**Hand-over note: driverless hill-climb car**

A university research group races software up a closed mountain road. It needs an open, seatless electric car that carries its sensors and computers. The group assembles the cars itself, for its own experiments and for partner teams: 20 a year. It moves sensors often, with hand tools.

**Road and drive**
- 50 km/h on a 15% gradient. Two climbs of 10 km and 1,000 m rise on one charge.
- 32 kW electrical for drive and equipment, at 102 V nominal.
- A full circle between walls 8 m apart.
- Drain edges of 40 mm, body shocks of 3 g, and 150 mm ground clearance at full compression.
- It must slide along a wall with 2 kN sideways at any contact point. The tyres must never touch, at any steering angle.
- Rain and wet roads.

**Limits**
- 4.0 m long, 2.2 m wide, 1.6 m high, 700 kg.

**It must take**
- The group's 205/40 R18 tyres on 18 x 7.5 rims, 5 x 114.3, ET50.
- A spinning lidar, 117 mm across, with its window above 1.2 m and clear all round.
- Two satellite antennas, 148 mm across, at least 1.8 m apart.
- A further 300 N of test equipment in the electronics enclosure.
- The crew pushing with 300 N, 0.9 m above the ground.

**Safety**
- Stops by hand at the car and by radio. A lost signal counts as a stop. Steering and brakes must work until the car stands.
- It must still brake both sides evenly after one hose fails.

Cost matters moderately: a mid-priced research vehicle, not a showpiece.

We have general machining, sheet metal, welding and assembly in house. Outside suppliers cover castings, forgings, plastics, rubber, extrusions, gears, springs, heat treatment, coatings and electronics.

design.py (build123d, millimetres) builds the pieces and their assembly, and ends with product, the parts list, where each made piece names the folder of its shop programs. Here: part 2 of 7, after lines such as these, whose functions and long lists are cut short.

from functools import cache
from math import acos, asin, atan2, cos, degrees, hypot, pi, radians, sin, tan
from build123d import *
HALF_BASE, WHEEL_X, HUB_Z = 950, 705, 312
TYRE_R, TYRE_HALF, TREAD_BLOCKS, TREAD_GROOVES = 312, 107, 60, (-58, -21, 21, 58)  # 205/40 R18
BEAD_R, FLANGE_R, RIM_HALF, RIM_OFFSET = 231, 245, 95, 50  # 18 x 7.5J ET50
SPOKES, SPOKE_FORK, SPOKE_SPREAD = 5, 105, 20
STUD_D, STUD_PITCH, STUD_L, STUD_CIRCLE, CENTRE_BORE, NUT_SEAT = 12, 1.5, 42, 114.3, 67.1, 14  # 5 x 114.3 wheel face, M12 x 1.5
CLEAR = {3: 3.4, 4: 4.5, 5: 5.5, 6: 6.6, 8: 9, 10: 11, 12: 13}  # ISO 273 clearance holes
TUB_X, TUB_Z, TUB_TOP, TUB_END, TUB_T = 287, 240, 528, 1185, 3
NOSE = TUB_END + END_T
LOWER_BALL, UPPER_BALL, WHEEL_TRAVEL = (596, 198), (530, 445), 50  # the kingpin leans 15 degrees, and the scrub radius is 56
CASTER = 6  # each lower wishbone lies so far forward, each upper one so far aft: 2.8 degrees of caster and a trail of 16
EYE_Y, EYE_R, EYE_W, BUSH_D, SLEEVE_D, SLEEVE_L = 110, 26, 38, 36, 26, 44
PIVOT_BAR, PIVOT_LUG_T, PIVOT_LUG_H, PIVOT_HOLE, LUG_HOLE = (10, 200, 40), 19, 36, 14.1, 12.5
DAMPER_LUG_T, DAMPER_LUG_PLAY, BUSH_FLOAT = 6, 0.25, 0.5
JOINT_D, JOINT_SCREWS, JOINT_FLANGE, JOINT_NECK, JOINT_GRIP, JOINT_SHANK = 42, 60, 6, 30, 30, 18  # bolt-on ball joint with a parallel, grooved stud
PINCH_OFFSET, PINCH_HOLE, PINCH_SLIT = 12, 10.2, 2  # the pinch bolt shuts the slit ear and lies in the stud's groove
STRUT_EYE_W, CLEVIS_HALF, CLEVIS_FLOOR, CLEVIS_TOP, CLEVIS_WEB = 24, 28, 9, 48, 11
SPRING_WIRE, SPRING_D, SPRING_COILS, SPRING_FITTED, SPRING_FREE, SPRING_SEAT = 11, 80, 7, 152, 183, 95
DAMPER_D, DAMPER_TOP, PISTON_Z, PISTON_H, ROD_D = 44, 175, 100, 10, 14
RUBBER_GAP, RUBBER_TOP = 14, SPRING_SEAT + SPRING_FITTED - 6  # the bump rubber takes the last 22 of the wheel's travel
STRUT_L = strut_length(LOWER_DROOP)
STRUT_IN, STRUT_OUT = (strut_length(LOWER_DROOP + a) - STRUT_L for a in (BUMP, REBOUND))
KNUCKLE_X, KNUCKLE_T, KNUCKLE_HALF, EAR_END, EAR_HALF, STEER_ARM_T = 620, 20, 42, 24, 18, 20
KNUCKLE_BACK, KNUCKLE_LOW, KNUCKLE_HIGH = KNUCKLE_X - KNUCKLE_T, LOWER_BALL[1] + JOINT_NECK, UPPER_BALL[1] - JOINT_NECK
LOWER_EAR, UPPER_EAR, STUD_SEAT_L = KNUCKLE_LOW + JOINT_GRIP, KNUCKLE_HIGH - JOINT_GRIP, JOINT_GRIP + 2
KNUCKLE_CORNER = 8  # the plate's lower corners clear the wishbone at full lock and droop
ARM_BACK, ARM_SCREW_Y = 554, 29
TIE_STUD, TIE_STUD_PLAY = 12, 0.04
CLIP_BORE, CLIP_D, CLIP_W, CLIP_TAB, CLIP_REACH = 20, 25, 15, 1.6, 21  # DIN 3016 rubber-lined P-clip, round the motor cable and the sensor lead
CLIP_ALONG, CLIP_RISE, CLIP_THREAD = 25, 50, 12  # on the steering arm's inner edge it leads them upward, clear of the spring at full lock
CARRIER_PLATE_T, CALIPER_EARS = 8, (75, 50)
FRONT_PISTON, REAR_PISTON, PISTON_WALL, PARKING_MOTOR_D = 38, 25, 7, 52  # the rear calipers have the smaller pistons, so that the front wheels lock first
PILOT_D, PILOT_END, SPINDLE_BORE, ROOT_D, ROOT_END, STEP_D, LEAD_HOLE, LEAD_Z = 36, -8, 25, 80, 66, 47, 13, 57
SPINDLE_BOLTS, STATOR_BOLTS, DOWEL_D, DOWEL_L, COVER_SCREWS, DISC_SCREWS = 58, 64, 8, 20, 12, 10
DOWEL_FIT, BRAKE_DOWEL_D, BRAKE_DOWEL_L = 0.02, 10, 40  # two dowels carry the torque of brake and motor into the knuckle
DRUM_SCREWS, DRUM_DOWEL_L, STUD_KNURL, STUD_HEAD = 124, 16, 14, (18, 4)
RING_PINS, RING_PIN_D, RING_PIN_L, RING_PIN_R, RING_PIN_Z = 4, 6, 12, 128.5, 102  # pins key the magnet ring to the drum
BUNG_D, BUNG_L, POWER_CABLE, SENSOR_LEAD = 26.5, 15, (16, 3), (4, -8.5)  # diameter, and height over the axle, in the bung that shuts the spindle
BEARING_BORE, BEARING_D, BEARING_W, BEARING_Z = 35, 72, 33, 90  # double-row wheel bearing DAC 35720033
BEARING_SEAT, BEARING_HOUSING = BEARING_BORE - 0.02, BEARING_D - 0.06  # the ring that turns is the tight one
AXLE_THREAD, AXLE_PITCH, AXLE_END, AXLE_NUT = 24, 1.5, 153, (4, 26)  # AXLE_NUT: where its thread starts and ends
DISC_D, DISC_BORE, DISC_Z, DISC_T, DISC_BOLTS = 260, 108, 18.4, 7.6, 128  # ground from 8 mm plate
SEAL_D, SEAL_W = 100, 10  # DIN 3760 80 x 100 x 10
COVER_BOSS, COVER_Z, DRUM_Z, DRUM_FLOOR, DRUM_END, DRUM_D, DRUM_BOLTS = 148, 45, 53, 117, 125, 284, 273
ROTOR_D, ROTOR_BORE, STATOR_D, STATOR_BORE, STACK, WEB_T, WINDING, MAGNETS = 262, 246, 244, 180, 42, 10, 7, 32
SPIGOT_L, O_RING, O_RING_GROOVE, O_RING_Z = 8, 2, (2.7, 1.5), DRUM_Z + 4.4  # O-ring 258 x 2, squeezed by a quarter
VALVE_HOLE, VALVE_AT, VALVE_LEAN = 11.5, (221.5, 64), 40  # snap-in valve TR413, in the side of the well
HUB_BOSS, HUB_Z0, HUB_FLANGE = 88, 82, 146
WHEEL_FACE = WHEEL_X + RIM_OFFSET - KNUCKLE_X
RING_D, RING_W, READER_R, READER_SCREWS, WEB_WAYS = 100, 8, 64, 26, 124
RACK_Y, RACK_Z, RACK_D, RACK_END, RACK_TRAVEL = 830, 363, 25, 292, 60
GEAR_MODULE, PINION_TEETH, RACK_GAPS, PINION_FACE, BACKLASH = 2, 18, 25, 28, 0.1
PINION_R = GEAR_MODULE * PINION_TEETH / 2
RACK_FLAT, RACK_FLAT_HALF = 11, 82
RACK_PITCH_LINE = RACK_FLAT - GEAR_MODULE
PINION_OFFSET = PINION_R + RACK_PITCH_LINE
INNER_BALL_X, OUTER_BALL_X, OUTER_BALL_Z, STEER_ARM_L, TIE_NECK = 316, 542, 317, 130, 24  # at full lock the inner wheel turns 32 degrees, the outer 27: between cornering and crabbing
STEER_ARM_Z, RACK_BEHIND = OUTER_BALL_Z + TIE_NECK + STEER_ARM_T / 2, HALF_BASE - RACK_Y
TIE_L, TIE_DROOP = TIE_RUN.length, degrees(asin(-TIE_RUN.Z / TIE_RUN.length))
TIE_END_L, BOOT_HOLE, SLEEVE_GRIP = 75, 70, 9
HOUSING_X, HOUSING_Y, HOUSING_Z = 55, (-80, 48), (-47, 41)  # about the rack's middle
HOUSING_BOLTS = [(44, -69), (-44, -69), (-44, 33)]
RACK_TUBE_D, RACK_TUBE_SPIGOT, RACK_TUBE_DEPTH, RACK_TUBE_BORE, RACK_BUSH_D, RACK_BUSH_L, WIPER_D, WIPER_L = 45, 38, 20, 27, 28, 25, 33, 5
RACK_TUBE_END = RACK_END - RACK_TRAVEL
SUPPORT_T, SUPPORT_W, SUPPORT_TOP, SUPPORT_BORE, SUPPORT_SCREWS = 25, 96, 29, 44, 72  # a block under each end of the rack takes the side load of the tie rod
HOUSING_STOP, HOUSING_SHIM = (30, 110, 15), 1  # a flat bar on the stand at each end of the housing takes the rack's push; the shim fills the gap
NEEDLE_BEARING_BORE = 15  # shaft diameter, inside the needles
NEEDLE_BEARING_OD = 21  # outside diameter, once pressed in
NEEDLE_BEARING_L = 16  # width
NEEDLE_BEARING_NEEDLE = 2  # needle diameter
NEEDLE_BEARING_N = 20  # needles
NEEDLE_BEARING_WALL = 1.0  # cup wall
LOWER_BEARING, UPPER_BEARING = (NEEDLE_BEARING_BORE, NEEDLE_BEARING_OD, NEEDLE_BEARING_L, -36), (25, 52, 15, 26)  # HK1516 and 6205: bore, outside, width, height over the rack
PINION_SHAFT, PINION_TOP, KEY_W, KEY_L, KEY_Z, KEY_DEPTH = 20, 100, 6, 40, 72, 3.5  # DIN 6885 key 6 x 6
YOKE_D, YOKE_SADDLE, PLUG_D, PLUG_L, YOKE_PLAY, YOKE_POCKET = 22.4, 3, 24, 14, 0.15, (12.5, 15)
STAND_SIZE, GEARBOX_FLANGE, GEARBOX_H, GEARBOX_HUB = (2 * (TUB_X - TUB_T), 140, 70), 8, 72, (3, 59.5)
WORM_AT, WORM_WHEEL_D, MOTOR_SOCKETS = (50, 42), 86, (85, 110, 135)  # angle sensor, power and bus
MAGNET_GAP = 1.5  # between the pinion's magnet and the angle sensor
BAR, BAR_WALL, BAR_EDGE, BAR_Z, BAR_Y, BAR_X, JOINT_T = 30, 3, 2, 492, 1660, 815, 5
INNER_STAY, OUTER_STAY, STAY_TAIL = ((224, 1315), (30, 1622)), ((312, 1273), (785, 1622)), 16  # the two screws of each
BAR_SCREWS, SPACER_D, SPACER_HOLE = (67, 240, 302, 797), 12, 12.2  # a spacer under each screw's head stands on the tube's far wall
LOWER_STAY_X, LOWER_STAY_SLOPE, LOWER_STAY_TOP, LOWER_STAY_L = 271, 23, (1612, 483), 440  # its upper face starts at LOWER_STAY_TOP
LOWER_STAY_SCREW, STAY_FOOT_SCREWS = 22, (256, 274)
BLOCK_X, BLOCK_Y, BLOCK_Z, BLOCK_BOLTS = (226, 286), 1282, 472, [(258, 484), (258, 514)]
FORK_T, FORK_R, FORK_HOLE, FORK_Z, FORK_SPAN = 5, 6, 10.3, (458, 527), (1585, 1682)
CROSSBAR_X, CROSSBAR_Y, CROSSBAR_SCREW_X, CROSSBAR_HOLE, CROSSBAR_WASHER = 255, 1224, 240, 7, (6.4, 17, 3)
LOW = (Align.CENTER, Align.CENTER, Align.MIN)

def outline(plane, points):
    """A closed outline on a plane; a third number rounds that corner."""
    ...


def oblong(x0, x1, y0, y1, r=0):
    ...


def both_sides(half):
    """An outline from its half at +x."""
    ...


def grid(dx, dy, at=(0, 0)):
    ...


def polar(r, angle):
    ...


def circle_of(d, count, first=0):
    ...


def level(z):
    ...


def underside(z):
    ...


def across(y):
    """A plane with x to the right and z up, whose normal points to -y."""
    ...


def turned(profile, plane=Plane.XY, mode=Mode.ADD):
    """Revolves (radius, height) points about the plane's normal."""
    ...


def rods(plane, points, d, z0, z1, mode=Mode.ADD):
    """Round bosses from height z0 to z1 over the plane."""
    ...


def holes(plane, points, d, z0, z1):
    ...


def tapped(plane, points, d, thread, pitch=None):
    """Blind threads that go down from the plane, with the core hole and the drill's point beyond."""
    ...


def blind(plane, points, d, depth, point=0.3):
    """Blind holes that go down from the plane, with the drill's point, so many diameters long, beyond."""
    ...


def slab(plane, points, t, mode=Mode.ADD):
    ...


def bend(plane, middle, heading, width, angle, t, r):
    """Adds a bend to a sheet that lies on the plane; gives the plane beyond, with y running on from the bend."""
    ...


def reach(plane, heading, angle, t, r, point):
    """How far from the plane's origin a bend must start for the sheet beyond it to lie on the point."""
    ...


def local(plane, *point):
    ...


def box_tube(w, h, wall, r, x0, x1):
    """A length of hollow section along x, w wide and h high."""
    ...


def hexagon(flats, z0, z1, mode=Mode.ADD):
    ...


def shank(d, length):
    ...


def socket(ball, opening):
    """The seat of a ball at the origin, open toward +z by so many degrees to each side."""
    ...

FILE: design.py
def knuckle_ears(side):
    """For each ear: its stud's place, its outer and inner height, and its outline up to the knuckle's face."""
    ears = []
    for x, y, end, inside, root, r in ((LOWER_BALL[0], -side * CASTER, KNUCKLE_LOW, LOWER_EAR, KNUCKLE_BACK, 6.5), (UPPER_BALL[0], side * CASTER, KNUCKLE_HIGH, UPPER_EAR, UPPER_BALL[0] + 16, 30)):
        left, right = ([(KNUCKLE_X, s * KNUCKLE_HALF), (KNUCKLE_BACK, s * KNUCKLE_HALF), (root, y + s * EAR_HALF, r), (x - EAR_END, y + s * EAR_HALF, 3)] for s in (1, -1))
        ears.append(((x, y), end, inside, [*left, *reversed(right)]))
    return ears


@cache
def make_knuckle(side=1):
    face = Plane((KNUCKLE_X, 0, HUB_Z), (0, 1, 0), (1, 0, 0))
    with BuildPart() as knuckle:
        slab(level(KNUCKLE_LOW), oblong(KNUCKLE_BACK, KNUCKLE_X, -KNUCKLE_HALF, KNUCKLE_HALF), KNUCKLE_HIGH - KNUCKLE_LOW)
        for (x, y), end, inside, ear in knuckle_ears(1):
            floor = level(min(end, inside))
            slab(floor, ear, JOINT_GRIP)
            blind(Plane((x, y, end), z_dir=(0, 0, end - inside)), [(0, 0)], JOINT_SHANK, STUD_SEAT_L, 0.18)
            slab(floor, oblong(x - EAR_END, x, y - PINCH_SLIT / 2, y + PINCH_SLIT / 2), JOINT_GRIP, Mode.SUBTRACT)
            holes(across(y), [(x - PINCH_OFFSET, (end + inside) / 2)], PINCH_HOLE, -EAR_HALF, EAR_HALF)
        sole = knuckle.edges().filter_by(Axis.X).group_by(Axis.Z)[0].sort_by(Axis.Y)
        fillet([sole[0], sole[-1]], KNUCKLE_CORNER)
        holes(face, [(0, 0)], PILOT_D, -KNUCKLE_T, 0)
        holes(face, circle_of(SPINDLE_BOLTS, 4, 45), CLEAR[10], -KNUCKLE_T, 0)
        holes(face, grid(SPINDLE_BOLTS, 0), BRAKE_DOWEL_D + DOWEL_FIT, -KNUCKLE_T, 0)
        holes(face, grid(2 * ARM_SCREW_Y, 0, (0, STEER_ARM_Z - HUB_Z)), 10, -KNUCKLE_T, 0)
        if side < 0:
            mirror(about=Plane.XZ, mode=Mode.REPLACE)
    return knuckle.part


ARM_ROOT, ARM_TIP = (ARM_BACK, KNUCKLE_HALF + 4), (OUTER_BALL_X - 22, STEER_ARM_L + 10)  # the ends of the steering arm's inner edge
ARM_EDGE = Vector(ARM_TIP) - Vector(ARM_ROOT)
CLIP_SEAT = Plane(Vector(ARM_ROOT) + ARM_EDGE.normalized() * CLIP_ALONG, ARM_EDGE, (-ARM_EDGE.Y, ARM_EDGE.X, 0))
CLIP_THREADS = (CLIP_SEAT, [(0, 0)], 6, CLIP_THREAD)


@cache
def make_steering_arm():
    """It points to +y, and is turned over for the other hand."""
    wall, half, tip = KNUCKLE_BACK, KNUCKLE_HALF, OUTER_BALL_X
    with BuildPart() as arm:
        slab(level(-STEER_ARM_T / 2), [(wall, -half), (wall, half), (tip + 10, STEER_ARM_L + 20, 14), (*ARM_TIP, 14), (*ARM_ROOT, 20), (ARM_BACK, -half, 2)], STEER_ARM_T)
        holes(Plane.XY, [(tip, STEER_ARM_L)], TIE_STUD, -STEER_ARM_T, STEER_ARM_T)
        holes(Plane.YZ, grid(2 * ARM_SCREW_Y, 0), CLEAR[10], ARM_BACK, wall)
        tapped(*CLIP_THREADS)
    return arm.part


@cache
def make_cable_clip():
    """Its screw stands on z, and the cables run along y."""
    with BuildPart() as clip:
        slab(Plane.XY, [(CLIP_REACH, -CLIP_W / 2), (CLIP_REACH, CLIP_W / 2), (-CLIP_W / 2, CLIP_W / 2, 6), (-CLIP_W / 2, -CLIP_W / 2, 6)], CLIP_TAB)
        rods(Plane.XZ, [(CLIP_REACH, CLIP_D / 2)], CLIP_D, -CLIP_W / 2, CLIP_W / 2)
        holes(Plane.XZ, [(CLIP_REACH, CLIP_D / 2)], CLIP_BORE, -CLIP_W / 2, CLIP_W / 2)
        holes(Plane.XY, [(0, 0)], CLEAR[6], 0, CLIP_TAB)
    return clip.part


def damper_eye(z):
    rods(Plane.XZ, [(0, z)], 32, -STRUT_EYE_W / 2, STRUT_EYE_W / 2)
    holes(Plane.XZ, [(0, z)], 12.1, -STRUT_EYE_W, STRUT_EYE_W)


@cache
def make_damper_body():
    with BuildPart() as body:
        turned([(0, 10), (10, 10), (10, 34), (DAMPER_D / 2, 42), (DAMPER_D / 2, DAMPER_TOP), (0, DAMPER_TOP)])
        damper_eye(0)
        holes(Plane.XY, [(0, 0)], 36, PISTON_Z + STRUT_IN, PISTON_Z + PISTON_H + STRUT_OUT)
        holes(Plane.XY, [(0, 0)], ROD_D + 0.1, PISTON_Z, DAMPER_TOP)
    return body.part


@cache
def make_spring_seat():
    """It screws up the damper's body to set the ride height."""
    r, seat = DAMPER_D / 2, SPRING_D / 2
    with BuildPart() as ring:
        turned([(r, -14), (r + 8, -14), (seat, -5), (seat, 0), (seat - SPRING_WIRE - 0.5, 0), (seat - SPRING_WIRE - 0.5, 6), (r, 6)])
    return ring.part


@cache
def make_arm_bush():
    half, lip = EYE_W / 2, SLEEVE_L / 2 - BUSH_FLOAT
    with BuildPart() as bush:
        turned([(SLEEVE_D / 2 + 0.05, -lip), (BUSH_D / 2 - 1, -lip), (BUSH_D / 2, -half), (BUSH_D / 2, half), (BUSH_D / 2 - 1, lip), (SLEEVE_D / 2 + 0.05, lip)])
    return bush.part


@cache
def make_bush_sleeve():
    with BuildPart() as sleeve:
        Cylinder(SLEEVE_D / 2, SLEEVE_L, align=LOW)
        chamfer(sleeve.edges().filter_by(GeomType.CIRCLE), 0.5)
        holes(Plane.XY, [(0, 0)], PIVOT_HOLE, 0, SLEEVE_L)
    return sleeve.part


@cache
def make_damper_rod():
    top, seat = SPRING_SEAT + SPRING_FITTED, SPRING_D / 2
    with BuildPart() as rod:
        turned([(0, PISTON_Z), (17.95, PISTON_Z), (17.95, PISTON_Z + PISTON_H), (ROD_D / 2, PISTON_Z + PISTON_H), (ROD_D / 2, RUBBER_TOP), (seat - SPRING_WIRE - 0.5, RUBBER_TOP),
                (seat - SPRING_WIRE - 0.5, top), (seat, top), (seat, top + 3), (10, top + 4), (10, STRUT_L - 10), (0, STRUT_L - 10)])
        damper_eye(STRUT_L)
    return rod.part


@cache
def make_bump_rubber():
    tip = DAMPER_TOP + RUBBER_GAP
    with BuildPart() as rubber:
        turned([(ROD_D / 2, tip), (15, tip), (20, tip + 12, 4), (18, tip + 20, 4), (21, tip + 28, 4), (21, RUBBER_TOP), (ROD_D / 2, RUBBER_TOP)])
    return rubber.part


@cache
def make_road_spring():
    with BuildPart() as spring:
        turned(oblong(SPRING_D / 2 - SPRING_WIRE, SPRING_D / 2, 0, SPRING_FITTED))
    return spring.part


# ---------------------------------------------------------------- Hub motor, brake and wheel
BEARING_END, STACK_END = BEARING_Z + BEARING_W, ROOT_END + STACK
SPINDLE_OUTSIDE = [(AXLE_THREAD / 2 - 1.2, AXLE_END), (AXLE_THREAD / 2, AXLE_END - 1.2), (AXLE_THREAD / 2, BEARING_END - 1), (BEARING_SEAT / 2 - 1, BEARING_END - 1), (BEARING_SEAT / 2, BEARING_END - 2),
                   (BEARING_SEAT / 2, BEARING_Z), (STEP_D / 2 - 0.52, BEARING_Z), (STEP_D / 2 - 0.02, BEARING_Z - 0.5), (STEP_D / 2 - 0.02, ROOT_END), (ROOT_D / 2 - 1, ROOT_END), (ROOT_D / 2, ROOT_END - 1)]
SPINDLE_BACK = [(PILOT_D / 2 - 1.02, PILOT_END), (PILOT_D / 2 - 0.02, PILOT_END + 1), (PILOT_D / 2 - 0.02, CARRIER_PLATE_T), (ROOT_D / 2 - 1.5, CARRIER_PLATE_T), (ROOT_D / 2, CARRIER_PLATE_T + 4)]
CIRCLIP_GROOVE, CIRCLIP_T = (75, 2.65), 2.5  # DIN 472, 72 x 2.5
HUB_BACK = [(HUB_BOSS / 2 - 1.02, HUB_Z0), (HUB_BOSS / 2 - 0.02, HUB_Z0 + 1), (HUB_BOSS / 2 - 0.02, DRUM_END), (HUB_FLANGE / 2 - 1, DRUM_END), (HUB_FLANGE / 2, DRUM_END + 1)]
HUB_FRONT = [(CENTRE_BORE / 2 - 1.05, WHEEL_FACE + 12), (CENTRE_BORE / 2 - 0.05, WHEEL_FACE + 11), (CENTRE_BORE / 2 - 0.05, WHEEL_FACE), (HUB_FLANGE / 2 - 1, WHEEL_FACE), (HUB_FLANGE / 2, WHEEL_FACE - 1)]
HUB_BORE = [(BEARING_HOUSING / 2 + 1, HUB_Z0), (BEARING_HOUSING / 2, HUB_Z0 + 1), (BEARING_HOUSING / 2, BEARING_END), (30, BEARING_END), (30, WHEEL_FACE + 12)]
DRUM_BORE = [(ROTOR_D / 2 + 0.7, DRUM_Z), (ROTOR_D / 2, DRUM_Z + 2), (ROTOR_D / 2, STACK_END), (ROTOR_BORE / 2 + 2, STACK_END), (ROTOR_BORE / 2 + 2, DRUM_FLOOR), (HUB_BOSS / 2 + 0.5, DRUM_FLOOR), (HUB_BOSS / 2, DRUM_FLOOR + 0.5), (HUB_BOSS / 2, DRUM_END - 1), (HUB_BOSS / 2 + 1, DRUM_END)]
DRUM_BACK = [(DRUM_D / 2 - 6, DRUM_END), (DRUM_D / 2, DRUM_END - 6)]
COVER_OUTSIDE = [(DISC_BORE / 2 - 0.65, DISC_Z + 1), (DISC_BORE / 2 - 0.15, DISC_Z + 1.5), (DISC_BORE / 2 - 0.15, DISC_Z + DISC_T), (COVER_BOSS / 2 - 1, DISC_Z + DISC_T), (COVER_BOSS / 2, DISC_Z + DISC_T + 1),
                 (COVER_BOSS / 2, COVER_Z), (DRUM_D / 2 - 1, COVER_Z), (DRUM_D / 2, COVER_Z + 1)]
COVER_SPIGOT = [(ROTOR_D / 2 - 0.53, DRUM_Z + SPIGOT_L), (ROTOR_D / 2 - 0.03, DRUM_Z + SPIGOT_L - 0.5), (ROTOR_D / 2 - 0.03, DRUM_Z), (DRUM_D / 2, DRUM_Z)]
COVER_RECESS = [(ROTOR_D / 2 - 6, DRUM_Z + SPIGOT_L), (ROTOR_D / 2 - 6, DRUM_Z), (ROOT_D / 2 + 12, DRUM_Z), (ROOT_D / 2 + 2, COVER_Z)]
SEAL_Z, O_RING_FLOOR = DISC_Z + 2, ROTOR_D / 2 - O_RING_GROOVE[1]
COVER_BORE = [(SEAL_D / 2 + 0.5, DISC_Z + 1), (SEAL_D / 2, SEAL_Z), (SEAL_D / 2, SEAL_Z + SEAL_W), (ROOT_D / 2 + 2, SEAL_Z + SEAL_W)]
STATOR_SEAT = [(STATOR_BORE / 2 - 1.02, ROOT_END), (STATOR_BORE / 2 - 0.02, ROOT_END + 1), (STATOR_BORE / 2 - 0.02, STACK_END), (STATOR_BORE / 2 + 4, STACK_END), (STATOR_BORE / 2 + 4, STACK_END + 5)]
CARRIER_BORE = [(STATOR_BORE / 2 - 8, STACK_END + 5), (STATOR_BORE / 2 - 8, ROOT_END + WEB_T), (STEP_D / 2 + 0.5, ROOT_END + WEB_T), (STEP_D / 2, ROOT_END + WEB_T - 0.5), (STEP_D / 2, ROOT_END)]
SPINDLE_BORE_END, STUD_HOLE, WEB_WAY_D = LEAD_Z + 11, STUD_HEAD[0] + 1, 24
SPINDLE_THREADS = [(underside(CARRIER_PLATE_T), circle_of(SPINDLE_BOLTS, 4, 45), 10, 20), (level(ROOT_END), circle_of(STATOR_BOLTS, 4, 45), 8, 13)]  # face, places, size, depth
DOWELS, DOWEL_SEAT, DOWEL_HOLE, DOWEL_DEPTH = circle_of(STATOR_BOLTS, 2, 90), DOWEL_D - DOWEL_FIT, DOWEL_D + DOWEL_FIT, DOWEL_L - WEB_T + 2  # two dowels take the torque of the stator
BRAKE_DOWELS, BRAKE_DOWEL_IN, DRUM_DOWELS, DRUM_FIXINGS = grid(0, SPINDLE_BOLTS), (BRAKE_DOWEL_L - CARRIER_PLATE_T) / 2, circle_of(DRUM_SCREWS, 2, 18), circle_of(DRUM_SCREWS, SPOKES, 36)
RING_PIN_WAYS = [Plane((0, 0, RING_PIN_Z), (0, 0, 1), (*way, 0)) for way in circle_of(2, RING_PINS)]
DRUM_THREADS = (underside(DRUM_Z), circle_of(DRUM_BOLTS, COVER_SCREWS), 5, 14)
COVER_THREADS = (underside(DISC_Z + DISC_T), circle_of(DISC_BOLTS, DISC_SCREWS), 8, 18)


@cache
def make_spindle():
    with BuildPart() as spindle:
        turned([(0, AXLE_END), *SPINDLE_OUTSIDE, *reversed(SPINDLE_BACK), (SPINDLE_BORE / 2, PILOT_END), (SPINDLE_BORE / 2, SPINDLE_BORE_END - 0.182 * SPINDLE_BORE), (0, SPINDLE_BORE_END)])
        holes(Plane.YZ, [(0, LEAD_Z)], LEAD_HOLE, -ROOT_D, ROOT_D)  # phase leads one way, sensor lead the other
        for threads in SPINDLE_THREADS:
            tapped(*threads)
        blind(level(ROOT_END), DOWELS, DOWEL_SEAT, DOWEL_DEPTH)
        blind(underside(CARRIER_PLATE_T), BRAKE_DOWELS, BRAKE_DOWEL_D - DOWEL_FIT, BRAKE_DOWEL_IN + 2)
    return spindle.part


@cache
def make_axle_nut():
    """Its flange covers the face of the bearing's inner ring."""
    relief, high = AXLE_NUT
    with BuildPart() as nut:
        turned([(0, 0), (STEP_D / 2, 0), (STEP_D / 2, 4), (17.5, 8), (17.5, 20), (14, high), (0, high)])
        hexagon(36, 4, 20)
        holes(Plane.XY, [(0, 0)], AXLE_THREAD, 0, high)
        holes(Plane.XY, [(0, 0)], AXLE_THREAD + 1, 0, relief)
    return nut.part


@cache
def make_wheel_stud():
    (head, high), knurl, seat = STUD_HEAD, STUD_KNURL / 2 + 0.04, WHEEL_FACE - DRUM_END - 2
    with BuildPart() as stud:
        turned([(0, high), (head / 2, high, 1), (head / 2, 0), (knurl, 0), (knurl, -seat), (STUD_D / 2, -seat - 1), *shank(STUD_D, STUD_L)[1:]])
    return stud.part


@cache
def make_cable_bung():
    with BuildPart() as bung:
        Cylinder(BUNG_D / 2, BUNG_L, align=LOW)
        for d, high in (POWER_CABLE, SENSOR_LEAD):
            holes(Plane.XY, [(-high, 0)], d, 0, BUNG_L)
    return bung.part


@cache
def make_hub():
    with BuildPart() as hub:
        turned([*HUB_BACK, *reversed(HUB_FRONT), *reversed(HUB_BORE)])
        holes(Plane.XY, [(0, 0)], CIRCLIP_GROOVE[0], BEARING_Z - CIRCLIP_GROOVE[1], BEARING_Z)
        for points, d in ((circle_of(STUD_CIRCLE, SPOKES), STUD_KNURL), (DRUM_FIXINGS, 8), (DRUM_DOWELS, DOWEL_SEAT)):
            holes(Plane.XY, points, d, DRUM_END, WHEEL_FACE)
    return hub.part


@cache
def make_motor_drum():
    with BuildPart() as drum:
        turned([*DRUM_BORE, *DRUM_BACK, (DRUM_D / 2, DRUM_Z)])
        for points, d in ((circle_of(STUD_CIRCLE, SPOKES), STUD_HOLE), (DRUM_FIXINGS, CLEAR[8]), (DRUM_DOWELS, DOWEL_HOLE)):  # the studs' heads stand clear of it
            holes(Plane.XY, points, d, DRUM_FLOOR, DRUM_END)
        for plane in RING_PIN_WAYS:
            holes(plane, [(0, 0)], RING_PIN_D - DOWEL_FIT, RING_PIN_R, DRUM_D / 2)
        tapped(*DRUM_THREADS)
    return drum.part


@cache
def make_motor_cover():
    with BuildPart() as cover:
        turned([*COVER_OUTSIDE, *reversed(COVER_SPIGOT), *COVER_RECESS, *reversed(COVER_BORE)])
        holes(Plane.XY, circle_of(DRUM_BOLTS, COVER_SCREWS), CLEAR[5], COVER_Z, DRUM_Z)
        turned(oblong(O_RING_FLOOR, ROTOR_D / 2, O_RING_Z - O_RING_GROOVE[0] / 2, O_RING_Z + O_RING_GROOVE[0] / 2), mode=Mode.SUBTRACT)
        tapped(*COVER_THREADS)
    return cover.part


@cache
def make_cover_ring():
    with BuildPart() as ring:
        Torus((ROTOR_D - O_RING) / 2, O_RING / 2)
    return ring.part


@cache
def make_stator_carrier():
    with BuildPart() as carrier:
        turned([*STATOR_SEAT, *CARRIER_BORE])
        holes(level(ROOT_END), circle_of(STATOR_BOLTS, 4, 45), CLEAR[8], 0, WEB_T)
        holes(level(ROOT_END), DOWELS, DOWEL_HOLE, 0, WEB_T)
        holes(level(ROOT_END), circle_of(WEB_WAYS, 8)[1:], WEB_WAY_D, 0, WEB_T)
        holes(level(ROOT_END), grid(0, READER_SCREWS, (READER_R, 0)), 3, 0, WEB_T)
    return carrier.part


@cache
def make_stator():
    with BuildPart() as stator:
        turned(oblong(STATOR_BORE / 2, STATOR_D / 2, ROOT_END, STACK_END))
        with Locations(level(ROOT_END)), PolarLocations(STATOR_D / 2, 36):
            Box(6, 3, STACK, align=LOW, mode=Mode.SUBTRACT)  # slot openings
    return stator.part


@cache
def make_end_winding():
    with BuildPart() as winding:
        turned([(STATOR_BORE / 2 + 7, 0), (STATOR_D / 2 - 4, 0), (STATOR_D / 2 - 4, WINDING, 4), (STATOR_BORE / 2 + 7, WINDING, 4)])
    return winding.part


@cache
def make_magnet_ring():
    with BuildPart() as rotor:
        turned(oblong(ROTOR_BORE / 2, ROTOR_D / 2 - 0.03, ROOT_END, STACK_END))
        with Locations(level(ROOT_END)), PolarLocations(ROTOR_BORE / 2, MAGNETS, 180 / MAGNETS):
            Box(6, 2.5, STACK, align=LOW, mode=Mode.SUBTRACT)  # gaps between the magnets
        with Locations(level(RING_PIN_Z - 4)), PolarLocations(ROTOR_D / 2, RING_PINS):
            Box(ROTOR_D - 2 * RING_PIN_R + 0.4, RING_PIN_D + 0.05, STACK, align=LOW, mode=Mode.SUBTRACT)  # keyways
    return rotor.part


@cache
def make_encoder_reader():
    with BuildPart() as reader:
        slab(level(ROOT_END + WEB_T), oblong(RING_D / 2 + 0.5, READER_R + 6, -17, 17, 2), 14)
        holes(level(ROOT_END + WEB_T), grid(0, READER_SCREWS, (READER_R, 0)), CLEAR[3], 0, 14)
    return reader.part


@cache
def make_circlip():
    with BuildPart() as clip:
        rods(Plane.XY, [(0, 0)], CIRCLIP_GROOVE[0] - 0.05, 0, CIRCLIP_T)
        holes(Plane.XY, [(0, -1)], 63, 0, CIRCLIP_T)
        slab(Plane.XY, oblong(-4.8, 4.8, -40, -20), CIRCLIP_T, Mode.SUBTRACT)
    return clip.part


@cache
def make_shaft_seal():
    with BuildPart() as seal:
        turned([(SEAL_D / 2, 0), (SEAL_D / 2, SEAL_W), (SEAL_D / 2 - 2, SEAL_W), (SEAL_D / 2 - 2, 2), (ROOT_D / 2 + 3, 2), (ROOT_D / 2 + 3, 8), (ROOT_D / 2, 8), (ROOT_D / 2, 6), (ROOT_D / 2 + 1.5, 0)])
    return seal.part


@cache
def make_brake_disc():
    with BuildPart() as disc:
        turned(oblong(DISC_BORE / 2, DISC_D / 2, DISC_Z, DISC_Z + DISC_T))
        holes(level(DISC_Z), circle_of(DISC_BOLTS, DISC_SCREWS), CLEAR[8], 0, DISC_T)
        holes(level(DISC_Z), circle_of(212, 15) + circle_of(236, 15, 12), 8.5, 0, DISC_T)  # they clear water from the pads
    return disc.part


@cache
def make_caliper_bracket():
    out, span = CALIPER_EARS
    with BuildPart() as bracket:
        slab(Plane.XY, both_sides([(KNUCKLE_HALF, -KNUCKLE_HALF - 4, 20), (KNUCKLE_HALF, 20, 20), (span + 20, out + 13, 12), (span - 20, out + 13, 10), (15, out - 10, 10)]), CARRIER_PLATE_T)
        holes(Plane.XY, [(0, 0)], PILOT_D + 0.4, 0, CARRIER_PLATE_T)
        holes(Plane.XY, circle_of(SPINDLE_BOLTS, 4, 45), CLEAR[10], 0, CARRIER_PLATE_T)
        holes(Plane.XY, BRAKE_DOWELS, BRAKE_DOWEL_D + DOWEL_FIT, 0, CARRIER_PLATE_T)
        holes(Plane.XY, grid(2 * span, 0, (0, out)), CLEAR[8], 0, CARRIER_PLATE_T)
    return bracket.part


def piston_housing(rear):
    return (REAR_PISTON if rear else FRONT_PISTON) + 2 * PISTON_WALL


@cache
def make_caliper(parking=False):
    out, span = CALIPER_EARS
    with BuildPart() as caliper:
        slab(level(-4), both_sides([(42, 92, 8), (62, 130, 12), (32, 158, 30)]), COVER_Z - 3)
        slab(level(CARRIER_PLATE_T), both_sides([(span + 13, out - 12, 9), (span + 6, 125)]), CARRIER_PLATE_T)
        holes(level(CARRIER_PLATE_T), [(0, 0)], 2 * out + 8, 0, CARRIER_PLATE_T)
        rods(Plane.XY, [(0, 120)], piston_housing(parking), -24, -4)
        if parking:
            rods(Plane.XY, [(0, 120)], PARKING_MOTOR_D, -55, -24)
        holes(level(DISC_Z), [(0, 0)], DISC_D + 4, -0.2, DISC_T + 0.2)
        holes(level(CARRIER_PLATE_T), grid(2 * span, 0, (0, out)), 8, 0, CARRIER_PLATE_T)
    return caliper.part


VALVE = Pos(VALVE_AT[0], 0, VALVE_AT[1]) * Rot(0, -VALVE_LEAN, 0)


@cache
def make_rim():
    """Its middle plane is z = 0."""
    lip, well, face, pad = TYRE_HALF, BEAD_R - 19, RIM_OFFSET, RIM_OFFSET + NUT_SEAT
    barrel = [(BEAD_R, RIM_HALF), (FLANGE_R, RIM_HALF), (FLANGE_R, lip, 3), (BEAD_R + 4, lip, 2), (BEAD_R + 1, lip - 6), (BEAD_R - 6, lip - 6, 3), (BEAD_R - 9, 72), (well - 5, 58, 8), (well - 5, 15, 10), (BEAD_R - 8, -25, 20),
              (BEAD_R - 5, -RIM_HALF - 5, 4), (BEAD_R + 4, -lip), (FLANGE_R, -lip, 3), (FLANGE_R, -RIM_HALF), (BEAD_R, -RIM_HALF), (BEAD_R, -70), (BEAD_R - 3, -24), (well, 16), (well, 56), (BEAD_R, 72)]
    tip = Vector(*polar(BEAD_R, SPOKE_SPREAD))
    web = [(20, 13), (SPOKE_FORK - 14, 12, 60), (tip.X - 4, tip.Y + 5), (tip.X + 2, tip.Y - 6), (SPOKE_FORK + 6, 0, 3)]
    spoke = outline(level(face), [*web, *[(p[0], -p[1], *p[2:]) for p in reversed(web[:-1])]])
    with BuildPart() as rim:
        for k in range(SPOKES):
            extrude(spoke.rotate(Axis.Z, 360 * (k + 0.5) / SPOKES), lip)
        rods(Plane.XY, [(0, 0)], 84, face, lip)
        turned([(0, face), (76, face), (BEAD_R - 7, 72), (BEAD_R - 7, lip - 9), (120, 88, 300), (36, face + 26), (0, face + 26)], mode=Mode.INTERSECT)  # the dish of the spokes
        rods(Plane.XY, [(0, 0)], 150, face, pad)
        turned(barrel)
        holes(Plane.XY, [(0, 0)], CENTRE_BORE, face, face + 23)
        for x, y in circle_of(STUD_CIRCLE, SPOKES):  # 60 degree nut seats
            turned([(0, face), (7, face), (7, pad - 7), (11.04, pad), (14, pad), (14, lip), (0, lip)], Plane((x, y, 0)), Mode.SUBTRACT)
        holes(Plane(VALVE), [(0, 0)], VALVE_HOLE, -3, 9)
    return rim.part


@cache
def make_tyre_valve():
    with BuildPart() as valve:
        turned([(0, -5), (7.5, -5, 2), (7.5, 0), (6, 0), (6, 10), (4, 22), (4, 28), (4.8, 28), (4.8, 38, 1.5), (0, 38)])
    return valve.part


@cache
def make_wheel_nut():
    with BuildPart() as nut:
        turned([(0, -6), (7.58, -6), (11.04, 0), (11.04, 2), (9, 2), (9, 24, 5), (0, 24)])
        hexagon(19, 2, 15)
        holes(Plane.XY, [(0, 0)], 12, -6, 21)
    return nut.part


@cache
def make_tyre():
    bead = BEAD_R - 1  # it is stretched onto its seat
    half = [(bead, RIM_HALF - 12), (bead, RIM_HALF), (FLANGE_R + 0.5, RIM_HALF), (FLANGE_R + 3, TYRE_HALF - 2), (280, TYRE_HALF + 2, 60), (TYRE_R - 3, TYRE_HALF - 7, 24), (TYRE_R, 50)]
    inside = [(TYRE_R - 14, TYRE_HALF - 12, 20), (262, TYRE_HALF - 8)]
    flip = lambda points: [(p[0], -p[1], *p[2:]) for p in reversed(points)]
    with BuildPart() as tyre:
        turned([*half, *flip(half), *flip(inside), *inside])
        for z in TREAD_GROOVES:
            turned(oblong(TYRE_R - 7, TYRE_R + 1, z - 4, z + 4), mode=Mode.SUBTRACT)
        with PolarLocations(TYRE_R, TREAD_BLOCKS):
            with Locations(*[Location((-4, 0, s * 87), (0, -s * 16, 0)) * Rot(10, 0, 0) for s in (1, -1)]):
                Box(12, 4, 42, mode=Mode.SUBTRACT)  # shoulder slots
            with Locations(*[Location((0, 0, z), (25, 0, 0)) for z in (-33, 6, 46)]):
                Box(9, 3, 22, mode=Mode.SUBTRACT)  # sipes in the ribs
    return tyre.part


# ---------------------------------------------------------------- Steering
ON_X = Plane((0, 0, 0), (0, 1, 0), (1, 0, 0))
FOOT_SEAT, HEAD_SEAT, PINION_SHOULDER = LOWER_BEARING[0] - 0.01, UPPER_BEARING[0] + 0.012, HOUSING_Z[1] + GEARBOX_HUB[0]  # an h6 journal for the needles, an m5 seat
FOOT_END, FOOT_SHOULDER = LOWER_BEARING[3], LOWER_BEARING[3] + LOWER_BEARING[2] + 1
PINION_FOOT = [(FOOT_SEAT / 2 - 0.5, FOOT_END), (FOOT_SEAT / 2, FOOT_END + 1), (FOOT_SEAT / 2, FOOT_SHOULDER), (9.5, FOOT_SHOULDER),
               (9.5, -PINION_FACE / 2), (PINION_R + GEAR_MODULE - 1, -PINION_FACE / 2), (PINION_R + GEAR_MODULE, 1 - PINION_FACE / 2)]
PINION_HEAD = [(PINION_SHAFT / 2 - 1, PINION_TOP), (PINION_SHAFT / 2, PINION_TOP - 1), (PINION_SHAFT / 2, PINION_SHOULDER), (HEAD_SEAT / 2 - 0.5, PINION_SHOULDER), (HEAD_SEAT / 2, PINION_SHOULDER - 0.5),
               (HEAD_SEAT / 2, UPPER_BEARING[3]), (15, UPPER_BEARING[3]), (15, PINION_FACE / 2), (PINION_R + GEAR_MODULE - 1, PINION_FACE / 2), (PINION_R + GEAR_MODULE, PINION_FACE / 2 - 1)]
RACK_TUBE_L = RACK_TUBE_END - HOUSING_X
RACK_TUBE_NOSE = [(RACK_TUBE_SPIGOT / 2 - 1, -RACK_TUBE_DEPTH + 1), (RACK_TUBE_SPIGOT / 2 + 0.04, -RACK_TUBE_DEPTH + 3), (RACK_TUBE_SPIGOT / 2 + 0.04, 0), (RACK_TUBE_D / 2, 0)]
RACK_TUBE_TIP = [(SUPPORT_BORE / 2 - 1.03, RACK_TUBE_L), (SUPPORT_BORE / 2 - 0.03, RACK_TUBE_L - 1), (SUPPORT_BORE / 2 - 0.03, RACK_TUBE_L - 35), (RACK_TUBE_D / 2, RACK_TUBE_L - 36)]
WIPER_AT, RACK_BUSH_AT = RACK_TUBE_L - WIPER_L - 1, RACK_TUBE_L - WIPER_L - 1 - RACK_BUSH_L
RACK_TUBE_SEAT = [(WIPER_D / 2 + 0.5, RACK_TUBE_L), (WIPER_D / 2, RACK_TUBE_L - 0.5), (WIPER_D / 2, WIPER_AT), (RACK_BUSH_D / 2 + 0.5, WIPER_AT), (RACK_BUSH_D / 2, WIPER_AT - 0.5),
                  (RACK_BUSH_D / 2, RACK_BUSH_AT), (RACK_TUBE_BORE / 2, RACK_BUSH_AT)]
RACK_GROUND, PINION_THREAD = RACK_D - 0.07, (6, 14)  # the rack runs out through its wipers, so its ends take 0.02 of hard chrome
RACK_THREAD, RACK_PITCH, RACK_THREAD_L = 14, 1.5, 22  # for the inner tie rod joints
YOKE_L = HOUSING_Y[1] - PLUG_L - YOKE_PLAY - RACK_D / 2


PINION_POCKETS = [(UPPER_BEARING[1] + 0.02, UPPER_BEARING[3]), (46, LOWER_BEARING[3] + LOWER_BEARING[2]), (LOWER_BEARING[1] - 0.03, LOWER_BEARING[3]), (18, LOWER_BEARING[3] - 2)]  # diameter, floor
HOUSING_OUTLINE, PLUG_PITCH, PLUG_THREAD = oblong(-HOUSING_X, HOUSING_X, *HOUSING_Y, 8), 1.5, PLUG_L + 3


@cache
def make_steering_housing():
    """The rack runs along x through the origin; the pinion stands at -y."""
    (low, top), pinion = HOUSING_Z, [(0, -PINION_OFFSET)]
    with BuildPart() as housing:
        slab(level(low), HOUSING_OUTLINE, top - low)
        for d, floor in PINION_POCKETS:
            holes(Plane.XY, pinion, d, floor, top)
        holes(Plane.XY, HOUSING_BOLTS, CLEAR[8], low, top)
        holes(ON_X, [(0, 0)], RACK_TUBE_BORE, -HOUSING_X, HOUSING_X)
        for side in (1, -1):
            holes(ON_X, [(0, 0)], RACK_TUBE_SPIGOT, side * (HOUSING_X - RACK_TUBE_DEPTH), side * HOUSING_X)
        holes(across(HOUSING_Y[1]), [(0, 0)], PLUG_D - PLUG_PITCH, 0, HOUSING_Y[1])
        holes(across(HOUSING_Y[1]), [(0, 0)], PLUG_D, 0, PLUG_THREAD)
    return housing.part


@cache
def make_rack():
    """Along x, with its teeth toward -y."""
    step, flank = pi * GEAR_MODULE, tan(radians(20))
    with BuildPart() as rack:
        r = RACK_GROUND / 2
        turned([(0, -RACK_END), (r - 1, -RACK_END), (r, 1 - RACK_END), (r, RACK_END - 1), (r - 1, RACK_END), (0, RACK_END)], ON_X)
        slab(across(-RACK_FLAT), oblong(-RACK_FLAT_HALF, RACK_FLAT_HALF, -r, r), r, Mode.SUBTRACT)
        gap = both_sides([(step / 4 + BACKLASH / 2 - depth * flank, depth - RACK_PITCH_LINE) for depth in (-GEAR_MODULE - 1, 1.25 * GEAR_MODULE)])
        extrude([outline(Plane(((k - RACK_GAPS // 2) * step, 0, -RACK_D)), gap) for k in range(RACK_GAPS)], 2 * RACK_D, mode=Mode.SUBTRACT)
        for side in (1, -1):
            tapped(Plane((side * RACK_END, 0, 0), z_dir=(side, 0, 0)), [(0, 0)], RACK_THREAD, RACK_THREAD_L, RACK_PITCH)
    return rack.part


def tooth_gap(turn):
    """The room between two involute teeth of the pinion, about the direction turn."""
    pressure = radians(20)
    base, root, tip = PINION_R * cos(pressure), PINION_R - 1.25 * GEAR_MODULE, PINION_R + GEAR_MODULE + 0.5
    roll = lambda r: (t := max((r / base) ** 2 - 1, 0) ** 0.5) - atan2(t, 1)
    half = lambda r: degrees((pi * GEAR_MODULE / 2 + BACKLASH) / (2 * PINION_R) + roll(r) - roll(PINION_R))
    radii = [base + (tip - base) * (k / 4) ** 1.5 for k in range(5)]
    with BuildSketch() as gap:
        with BuildLine():
            left, right = ([polar(r, turn + s * half(r)) for r in radii] for s in (1, -1))
            Spline(*left)
            Spline(*right)
            Line(left[-1], right[-1])
            Polyline(left[0], polar(root, turn + half(base)), polar(root, turn - half(base)), right[0])
        make_face()
    return level(-PINION_FACE / 2) * gap.face()

@cache
def make_pinion():
    with BuildPart() as pinion:
        turned([(0, LOWER_BEARING[3]), *PINION_FOOT, *reversed(PINION_HEAD), (0, PINION_TOP)])
        extrude([tooth_gap(90 + 360 * (k + 0.5) / PINION_TEETH) for k in range(PINION_TEETH)], PINION_FACE, dir=(0, 0, 1), mode=Mode.SUBTRACT)
        with BuildSketch(Plane.YZ.offset(PINION_SHAFT / 2 - KEY_DEPTH)), Locations((0, KEY_Z)):
            SlotOverall(KEY_L, KEY_W, rotation=90)
        extrude(amount=KEY_W, mode=Mode.SUBTRACT)
        tapped(level(PINION_TOP), [(0, 0)], *PINION_THREAD)
    return pinion.part


@cache
def make_key():
    with BuildPart() as key:
        with BuildSketch():
            SlotOverall(KEY_L, KEY_W)
        extrude(amount=KEY_W)
    return key.part


@cache
def make_rack_tube():
    with BuildPart() as tube:
        turned([(RACK_TUBE_BORE / 2, 1 - RACK_TUBE_DEPTH), *RACK_TUBE_NOSE, *reversed(RACK_TUBE_TIP), *RACK_TUBE_SEAT])
    return tube.part


SUPPORT_OUTLINE = [(-SUPPORT_W / 2, HOUSING_Z[0]), (SUPPORT_W / 2, HOUSING_Z[0]), (SUPPORT_W / 2, SUPPORT_TOP, 4), (-SUPPORT_W / 2, SUPPORT_TOP, 4)]


@cache
def make_rack_support():
    """The rack runs along x through the origin."""
    with BuildPart() as block:
        slab(ON_X.offset(-SUPPORT_T / 2), SUPPORT_OUTLINE, SUPPORT_T)
        holes(ON_X, [(0, 0)], SUPPORT_BORE, -SUPPORT_T, SUPPORT_T)
        holes(Plane.XY, grid(0, SUPPORT_SCREWS), CLEAR[8], HOUSING_Z[0], SUPPORT_TOP)
    return block.part


@cache
def make_housing_shim():
    with BuildPart() as shim:
        Box(HOUSING_SHIM, *HOUSING_STOP[1:], align=LOW)
    return shim.part


@cache
def make_needle_bearing_cup():
    with BuildPart() as cup:
        Cylinder(NEEDLE_BEARING_OD / 2, NEEDLE_BEARING_L)
        fillet(cup.edges().filter_by(GeomType.CIRCLE), 0.8 * NEEDLE_BEARING_WALL)  # drawn and rolled over
        Cylinder(NEEDLE_BEARING_OD / 2 - NEEDLE_BEARING_WALL, NEEDLE_BEARING_L - 2 * NEEDLE_BEARING_WALL, mode=Mode.SUBTRACT)
        Cylinder(NEEDLE_BEARING_BORE / 2 + 0.2 * NEEDLE_BEARING_NEEDLE, NEEDLE_BEARING_L, mode=Mode.SUBTRACT)  # the lips keep the cage in
    return Pos(0, 0, NEEDLE_BEARING_L / 2) * cup.part


@cache
def make_needle_bearing_needles():
    middle, room = (NEEDLE_BEARING_BORE + NEEDLE_BEARING_NEEDLE) / 2, NEEDLE_BEARING_L - 2 * NEEDLE_BEARING_WALL
    with BuildPart() as needles:
        Cylinder(middle + 0.25 * NEEDLE_BEARING_NEEDLE, room - 0.2)  # the cage
        Cylinder(middle - 0.2 * NEEDLE_BEARING_NEEDLE, room, mode=Mode.SUBTRACT)
        with PolarLocations(middle, NEEDLE_BEARING_N):
            Cylinder(NEEDLE_BEARING_NEEDLE / 2 - 0.01, room - 0.4 * NEEDLE_BEARING_NEEDLE - 0.6)
    return Pos(0, 0, NEEDLE_BEARING_L / 2) * needles.part


@cache
def make_yoke():
    with BuildPart() as yoke:
        rods(Plane.XY, [(0, 0)], YOKE_D, -YOKE_SADDLE, YOKE_L)
        chamfer(yoke.edges().filter_by(GeomType.CIRCLE).sort_by(Axis.Z)[-1], 0.5)
        holes(ON_X, [(0, -RACK_D / 2)], RACK_D, -YOKE_D, YOKE_D)  # the saddle for the rack's back
        holes(level(YOKE_L), [(0, 0)], YOKE_POCKET[0], -YOKE_POCKET[1], 0)
    return yoke.part


@cache
def make_yoke_plug():  # DIN 908, M24 x 1.5
    with BuildPart() as plug:
        turned([(0, 4), (14.5, 4), (14.5, 0), *shank(PLUG_D, PLUG_L)])
        hexagon(12, -3.5, 4, Mode.SUBTRACT)
    return plug.part


@cache
def make_steering_motor():
    """Worm gearbox, brushless motor, holding brake and drive in one case; the output's axis is z, and the flange lies on z = 0."""
    worm = Plane((0, *WORM_AT), (0, 1, 0), (1, 0, 0))
    with BuildPart() as case:
        slab(Plane.XY, oblong(-HOUSING_X, HOUSING_X, HOUSING_Y[0] + PINION_OFFSET, HOUSING_Y[1] + PINION_OFFSET, 8), GEARBOX_FLANGE)
        turned([(0, 0), (52, 0), (52, GEARBOX_H, 14), (0, GEARBOX_H)])
        turned([(0, -30), (20, -30, 4), (20, 58), (38, 58), (38, 155), (40, 155), (40, 205, 5), (0, 205)], worm)
        rods(across(WORM_AT[0]), [(x, WORM_AT[1]) for x in MOTOR_SOCKETS], 18, 0, 50)
        holes(Plane.XY, [(0, 0)], 46, 0, 3)
        holes(Plane.XY, [(0, 0)], 30.1, 0, GEARBOX_H)
        holes(Plane.XY, [(0, 0)], WORM_WHEEL_D + 0.1, 20, 45)
        holes(Plane.XY, [(x, y + PINION_OFFSET) for x, y in HOUSING_BOLTS], CLEAR[8], 0, GEARBOX_FLANGE)
        holes(Plane.XY, grid(56, 0), 4, GEARBOX_H - 8, GEARBOX_H)
    return case.part


@cache
def make_steering_output():
    """The worm wheel with its hollow, keyed hub."""
    bore, (foot, top) = PINION_SHAFT / 2 + 0.01, GEARBOX_HUB
    with BuildPart() as wheel:
        turned([(bore, foot), (15, foot), (15, 20.05), (WORM_WHEEL_D / 2, 20.05), (WORM_WHEEL_D / 2, 44.95), (15, 44.95), (15, top), (bore, top)])
        slab(Plane.XY, oblong(0, PINION_SHAFT / 2 + 2.8, -KEY_W / 2 - 0.01, KEY_W / 2 + 0.01), top, Mode.SUBTRACT)
    return wheel.part


@cache
def make_magnet_screw():
    """The angle sensor reads the magnet in its head."""
    high = GEARBOX_H - MAGNET_GAP - GEARBOX_HUB[1] - 3
    with BuildPart() as screw:
        turned([(0, high), (5, high), (5, 0), *shank(6, 14)])
        hexagon(13, 0, high - 2)
    return screw.part


@cache
def make_angle_sensor():
    with BuildPart() as sensor:
        slab(Plane.XY, oblong(-34, 34, -12, 12, 10), 3)
        turned([(0, 0), (20, 0), (20, 13, 3), (0, 13)])
        holes(Plane.XY, grid(56, 0), CLEAR[4], 0, 3)
    return sensor.part


@cache
def make_inner_joint():
    """The ball's middle is the origin; the stud in the rack points to -z."""
    back = INNER_BALL_X - RACK_END
    with BuildPart() as joint:
        Sphere(17)
        holes(Plane.XY, [(0, 0)], 40, 7, 20)
        turned([(0, -8), (14, -8), (14, -back), (RACK_THREAD / 2, -back), (RACK_THREAD / 2, -back - 18), (0, -back - 18)])
        hexagon(34, -back, 7 - back)
        socket(24, 59)
    return joint.part


@cache
def make_tie_rod():
    with BuildPart() as rod:
        Sphere(12)
        turned([(0, 0), (5.5, 0), (5.5, 22), (7, 30), (7, TIE_L - TIE_END_L + 28), (0, TIE_L - TIE_END_L + 28)])
    return rod.part


TIE_END_SHANK = Plane(Rot(0, TIE_DROOP, 0) * ON_X.location)


@cache
def make_tie_rod_end():
    """Its stud points to +z, and the rod comes down to it from -x."""
    with BuildPart() as end:
        turned([(0, -15), (18, -15, 7), (18, 4), (16, 7), (0, 7)])
        turned([(0, -14), (6, -14), (11, -36), (11, -TIE_END_L), (0, -TIE_END_L)], TIE_END_SHANK)
        holes(TIE_END_SHANK, [(0, 0)], RACK_THREAD, -TIE_END_L, 36 - TIE_END_L)
        socket(24, 58)
    return end.part


@cache
def make_tie_rod_stud():
    """Its nut pulls the hexagon collar against the steering arm."""
    r, grip = (TIE_STUD - TIE_STUD_PLAY) / 2, TIE_NECK + STEER_ARM_T
    with BuildPart() as stud:
        Sphere(12)
        turned([(0, 0), (5.5, 0), (5.5, TIE_NECK - 10), (9, TIE_NECK - 4), (r, TIE_NECK), (r, grip - 3), (TIE_STUD / 2, grip - 3), (TIE_STUD / 2, grip + 17), (0, grip + 17)])
        hexagon(22, TIE_NECK - 4, TIE_NECK)
    return stud.part


@cache
def make_tie_rod_boot():
    """Bellows on the tie rod; its lip rides on the inner joint's housing."""
    folds = [(19, -3), (19, 5), *[(19 - 1.1 * k - 2.5 * (k % 2), 10 + 5 * k) for k in range(7)], (8.8, 48), (8.8, 60)]
    with BuildPart() as boot:
        turned([*folds, *[(r - 2, z) for r, z in reversed(folds)]])
    return boot.part


@cache
def make_rack_sleeve():
    """It shuts the tub between its wall, which lies under z = 0, and the rack tube; the inner joint runs in it, and it drains outward."""
    r, neck, tube_end, wall = BOOT_HOLE / 2, SUPPORT_BORE / 2 - 0.3, RACK_TUBE_END - TUB_X, 3
    with BuildPart() as sleeve:
        turned([(neck, tube_end - SLEEVE_GRIP), (neck + wall, tube_end - SLEEVE_GRIP), (neck + wall, tube_end), (r - 2, tube_end + 25), (r - 0.5, -TUB_T - 3), (r + 1, -TUB_T), (r, -TUB_T), (r, 0), (r + 4, 0), (r + 4, 2),
                (r - wall, 2), (r - wall, -TUB_T - 3), (r - wall - 2, tube_end + 25), (neck, tube_end)])
    return sleeve.part


# ---------------------------------------------------------------- Bumpers
def bar_tube(x0, x1, screws):
    with BuildPart() as tube:
        box_tube(BAR, BAR, BAR_WALL, BAR_EDGE, x0, x1)
        holes(Plane.XY, [(x, 0) for x in screws], SPACER_HOLE, 0, BAR)
        holes(Plane.XY, [(x, 0) for x in screws], CLEAR[8], -BAR, 0)
    return tube.part


@cache
def make_bar_spacer():
    with BuildPart() as spacer:
        turned(oblong(4.2, SPACER_D / 2, BAR_WALL - BAR, 0))
    return spacer.part


def stay_span(stay):
    (x0, y0), (x1, y1) = stay
    return hypot(x1 - x0, y1 - y0)


@cache
def make_bumper_bar():
    return bar_tube(-BAR_X, BAR_X, [s * x for s in (1, -1) for x in BAR_SCREWS])


@cache
def make_inner_stay():
    return bar_tube(-STAY_TAIL, stay_span(INNER_STAY) + STAY_TAIL, (0, stay_span(INNER_STAY)))


@cache
def make_outer_stay():
    return bar_tube(-STAY_TAIL, stay_span(OUTER_STAY) + STAY_TAIL, (0, stay_span(OUTER_STAY)))


@cache
def make_lower_stay():
    return bar_tube(0, LOWER_STAY_L, (LOWER_STAY_SCREW, LOWER_STAY_L - LOWER_STAY_SCREW))


LOWER_STAY_FACE = Plane((0, *LOWER_STAY_TOP), (0, *polar(-1, LOWER_STAY_SLOPE)), (0, *polar(1, 90 + LOWER_STAY_SLOPE)))  # x runs down the stay
BLOCK_TOP, BLOCK_THREAD = TUB_TOP, (6, 16)
BLOCK_LEDGES = [(BLOCK_X[0], NOSE), (BLOCK_X[1], NOSE), (BLOCK_X[1], 1238, 9), (338, 1256, 14), (324, 1298, 14), (290, BLOCK_Y, 12), (240, BLOCK_Y, 9), (240, 1335, 14), (204, 1335, 14), (204, 1297, 12), (BLOCK_X[0], 1272, 9)]


@cache
def make_bumper_block(side=1):
    with BuildPart() as block:
        slab(level(BLOCK_Z), BLOCK_LEDGES, BAR_Z - BLOCK_Z)
        slab(level(BAR_Z), oblong(*BLOCK_X, NOSE, BLOCK_Y), BLOCK_TOP - BAR_Z)
        holes(across(BLOCK_Y), BLOCK_BOLTS, CLEAR[10], 0, BLOCK_Y - NOSE)
        holes(Plane.XY, [INNER_STAY[0], OUTER_STAY[0]], 8, BLOCK_Z, BAR_Z)
        tapped(level(BLOCK_TOP), [(CROSSBAR_SCREW_X, CROSSBAR_Y)], *BLOCK_THREAD)
        if side < 0:
            mirror(about=Plane.YZ, mode=Mode.REPLACE)
    return block.part


@cache
def make_centre_plate():
    with BuildPart() as plate:
        slab(Plane.XY, both_sides([(INNER_STAY[1][0] + 14, INNER_STAY[1][1] - 16, 8), (BAR_SCREWS[0] + 15, BAR_Y - BAR / 2, 6), (BAR_SCREWS[0] + 15, BAR_Y + BAR / 2, 3)]), JOINT_T)
        holes(Plane.XY, [(s * x, y) for s in (1, -1) for x, y in (INNER_STAY[1], (BAR_SCREWS[0], BAR_Y))], CLEAR[8], 0, JOINT_T)
    return plate.part


@cache
def make_stay_hanger():
    t, under, half = JOINT_T, level(BAR_Z - JOINT_T), (BAR_SCREWS[2] - BAR_SCREWS[1]) / 2
    with BuildPart() as hanger:
        knee = -reach(under, -90, -LOWER_STAY_SLOPE, t, FORK_R, LOWER_STAY_FACE.origin)
        slab(under, both_sides([(BAR / 2, knee), (BAR / 2, BAR_Y - BAR / 2, 6), (half + 13, BAR_Y - BAR / 2, 4), (half + 13, BAR_Y + BAR / 2, 4)]), t)
        tab = bend(under, (0, knee), -90, BAR, -LOWER_STAY_SLOPE, t, FORK_R)
        screw = local(tab, *LOWER_STAY_FACE.from_local_coords((LOWER_STAY_SCREW, 0, 0)))
        slab(tab, both_sides([(BAR / 2, 0), (BAR / 2, screw[1] + 15, 5)]), t)
        holes(tab, [screw], CLEAR[8], 0, t)
        holes(under, grid(2 * half, 0, (0, BAR_Y)), CLEAR[8], 0, t)
    return hanger.part
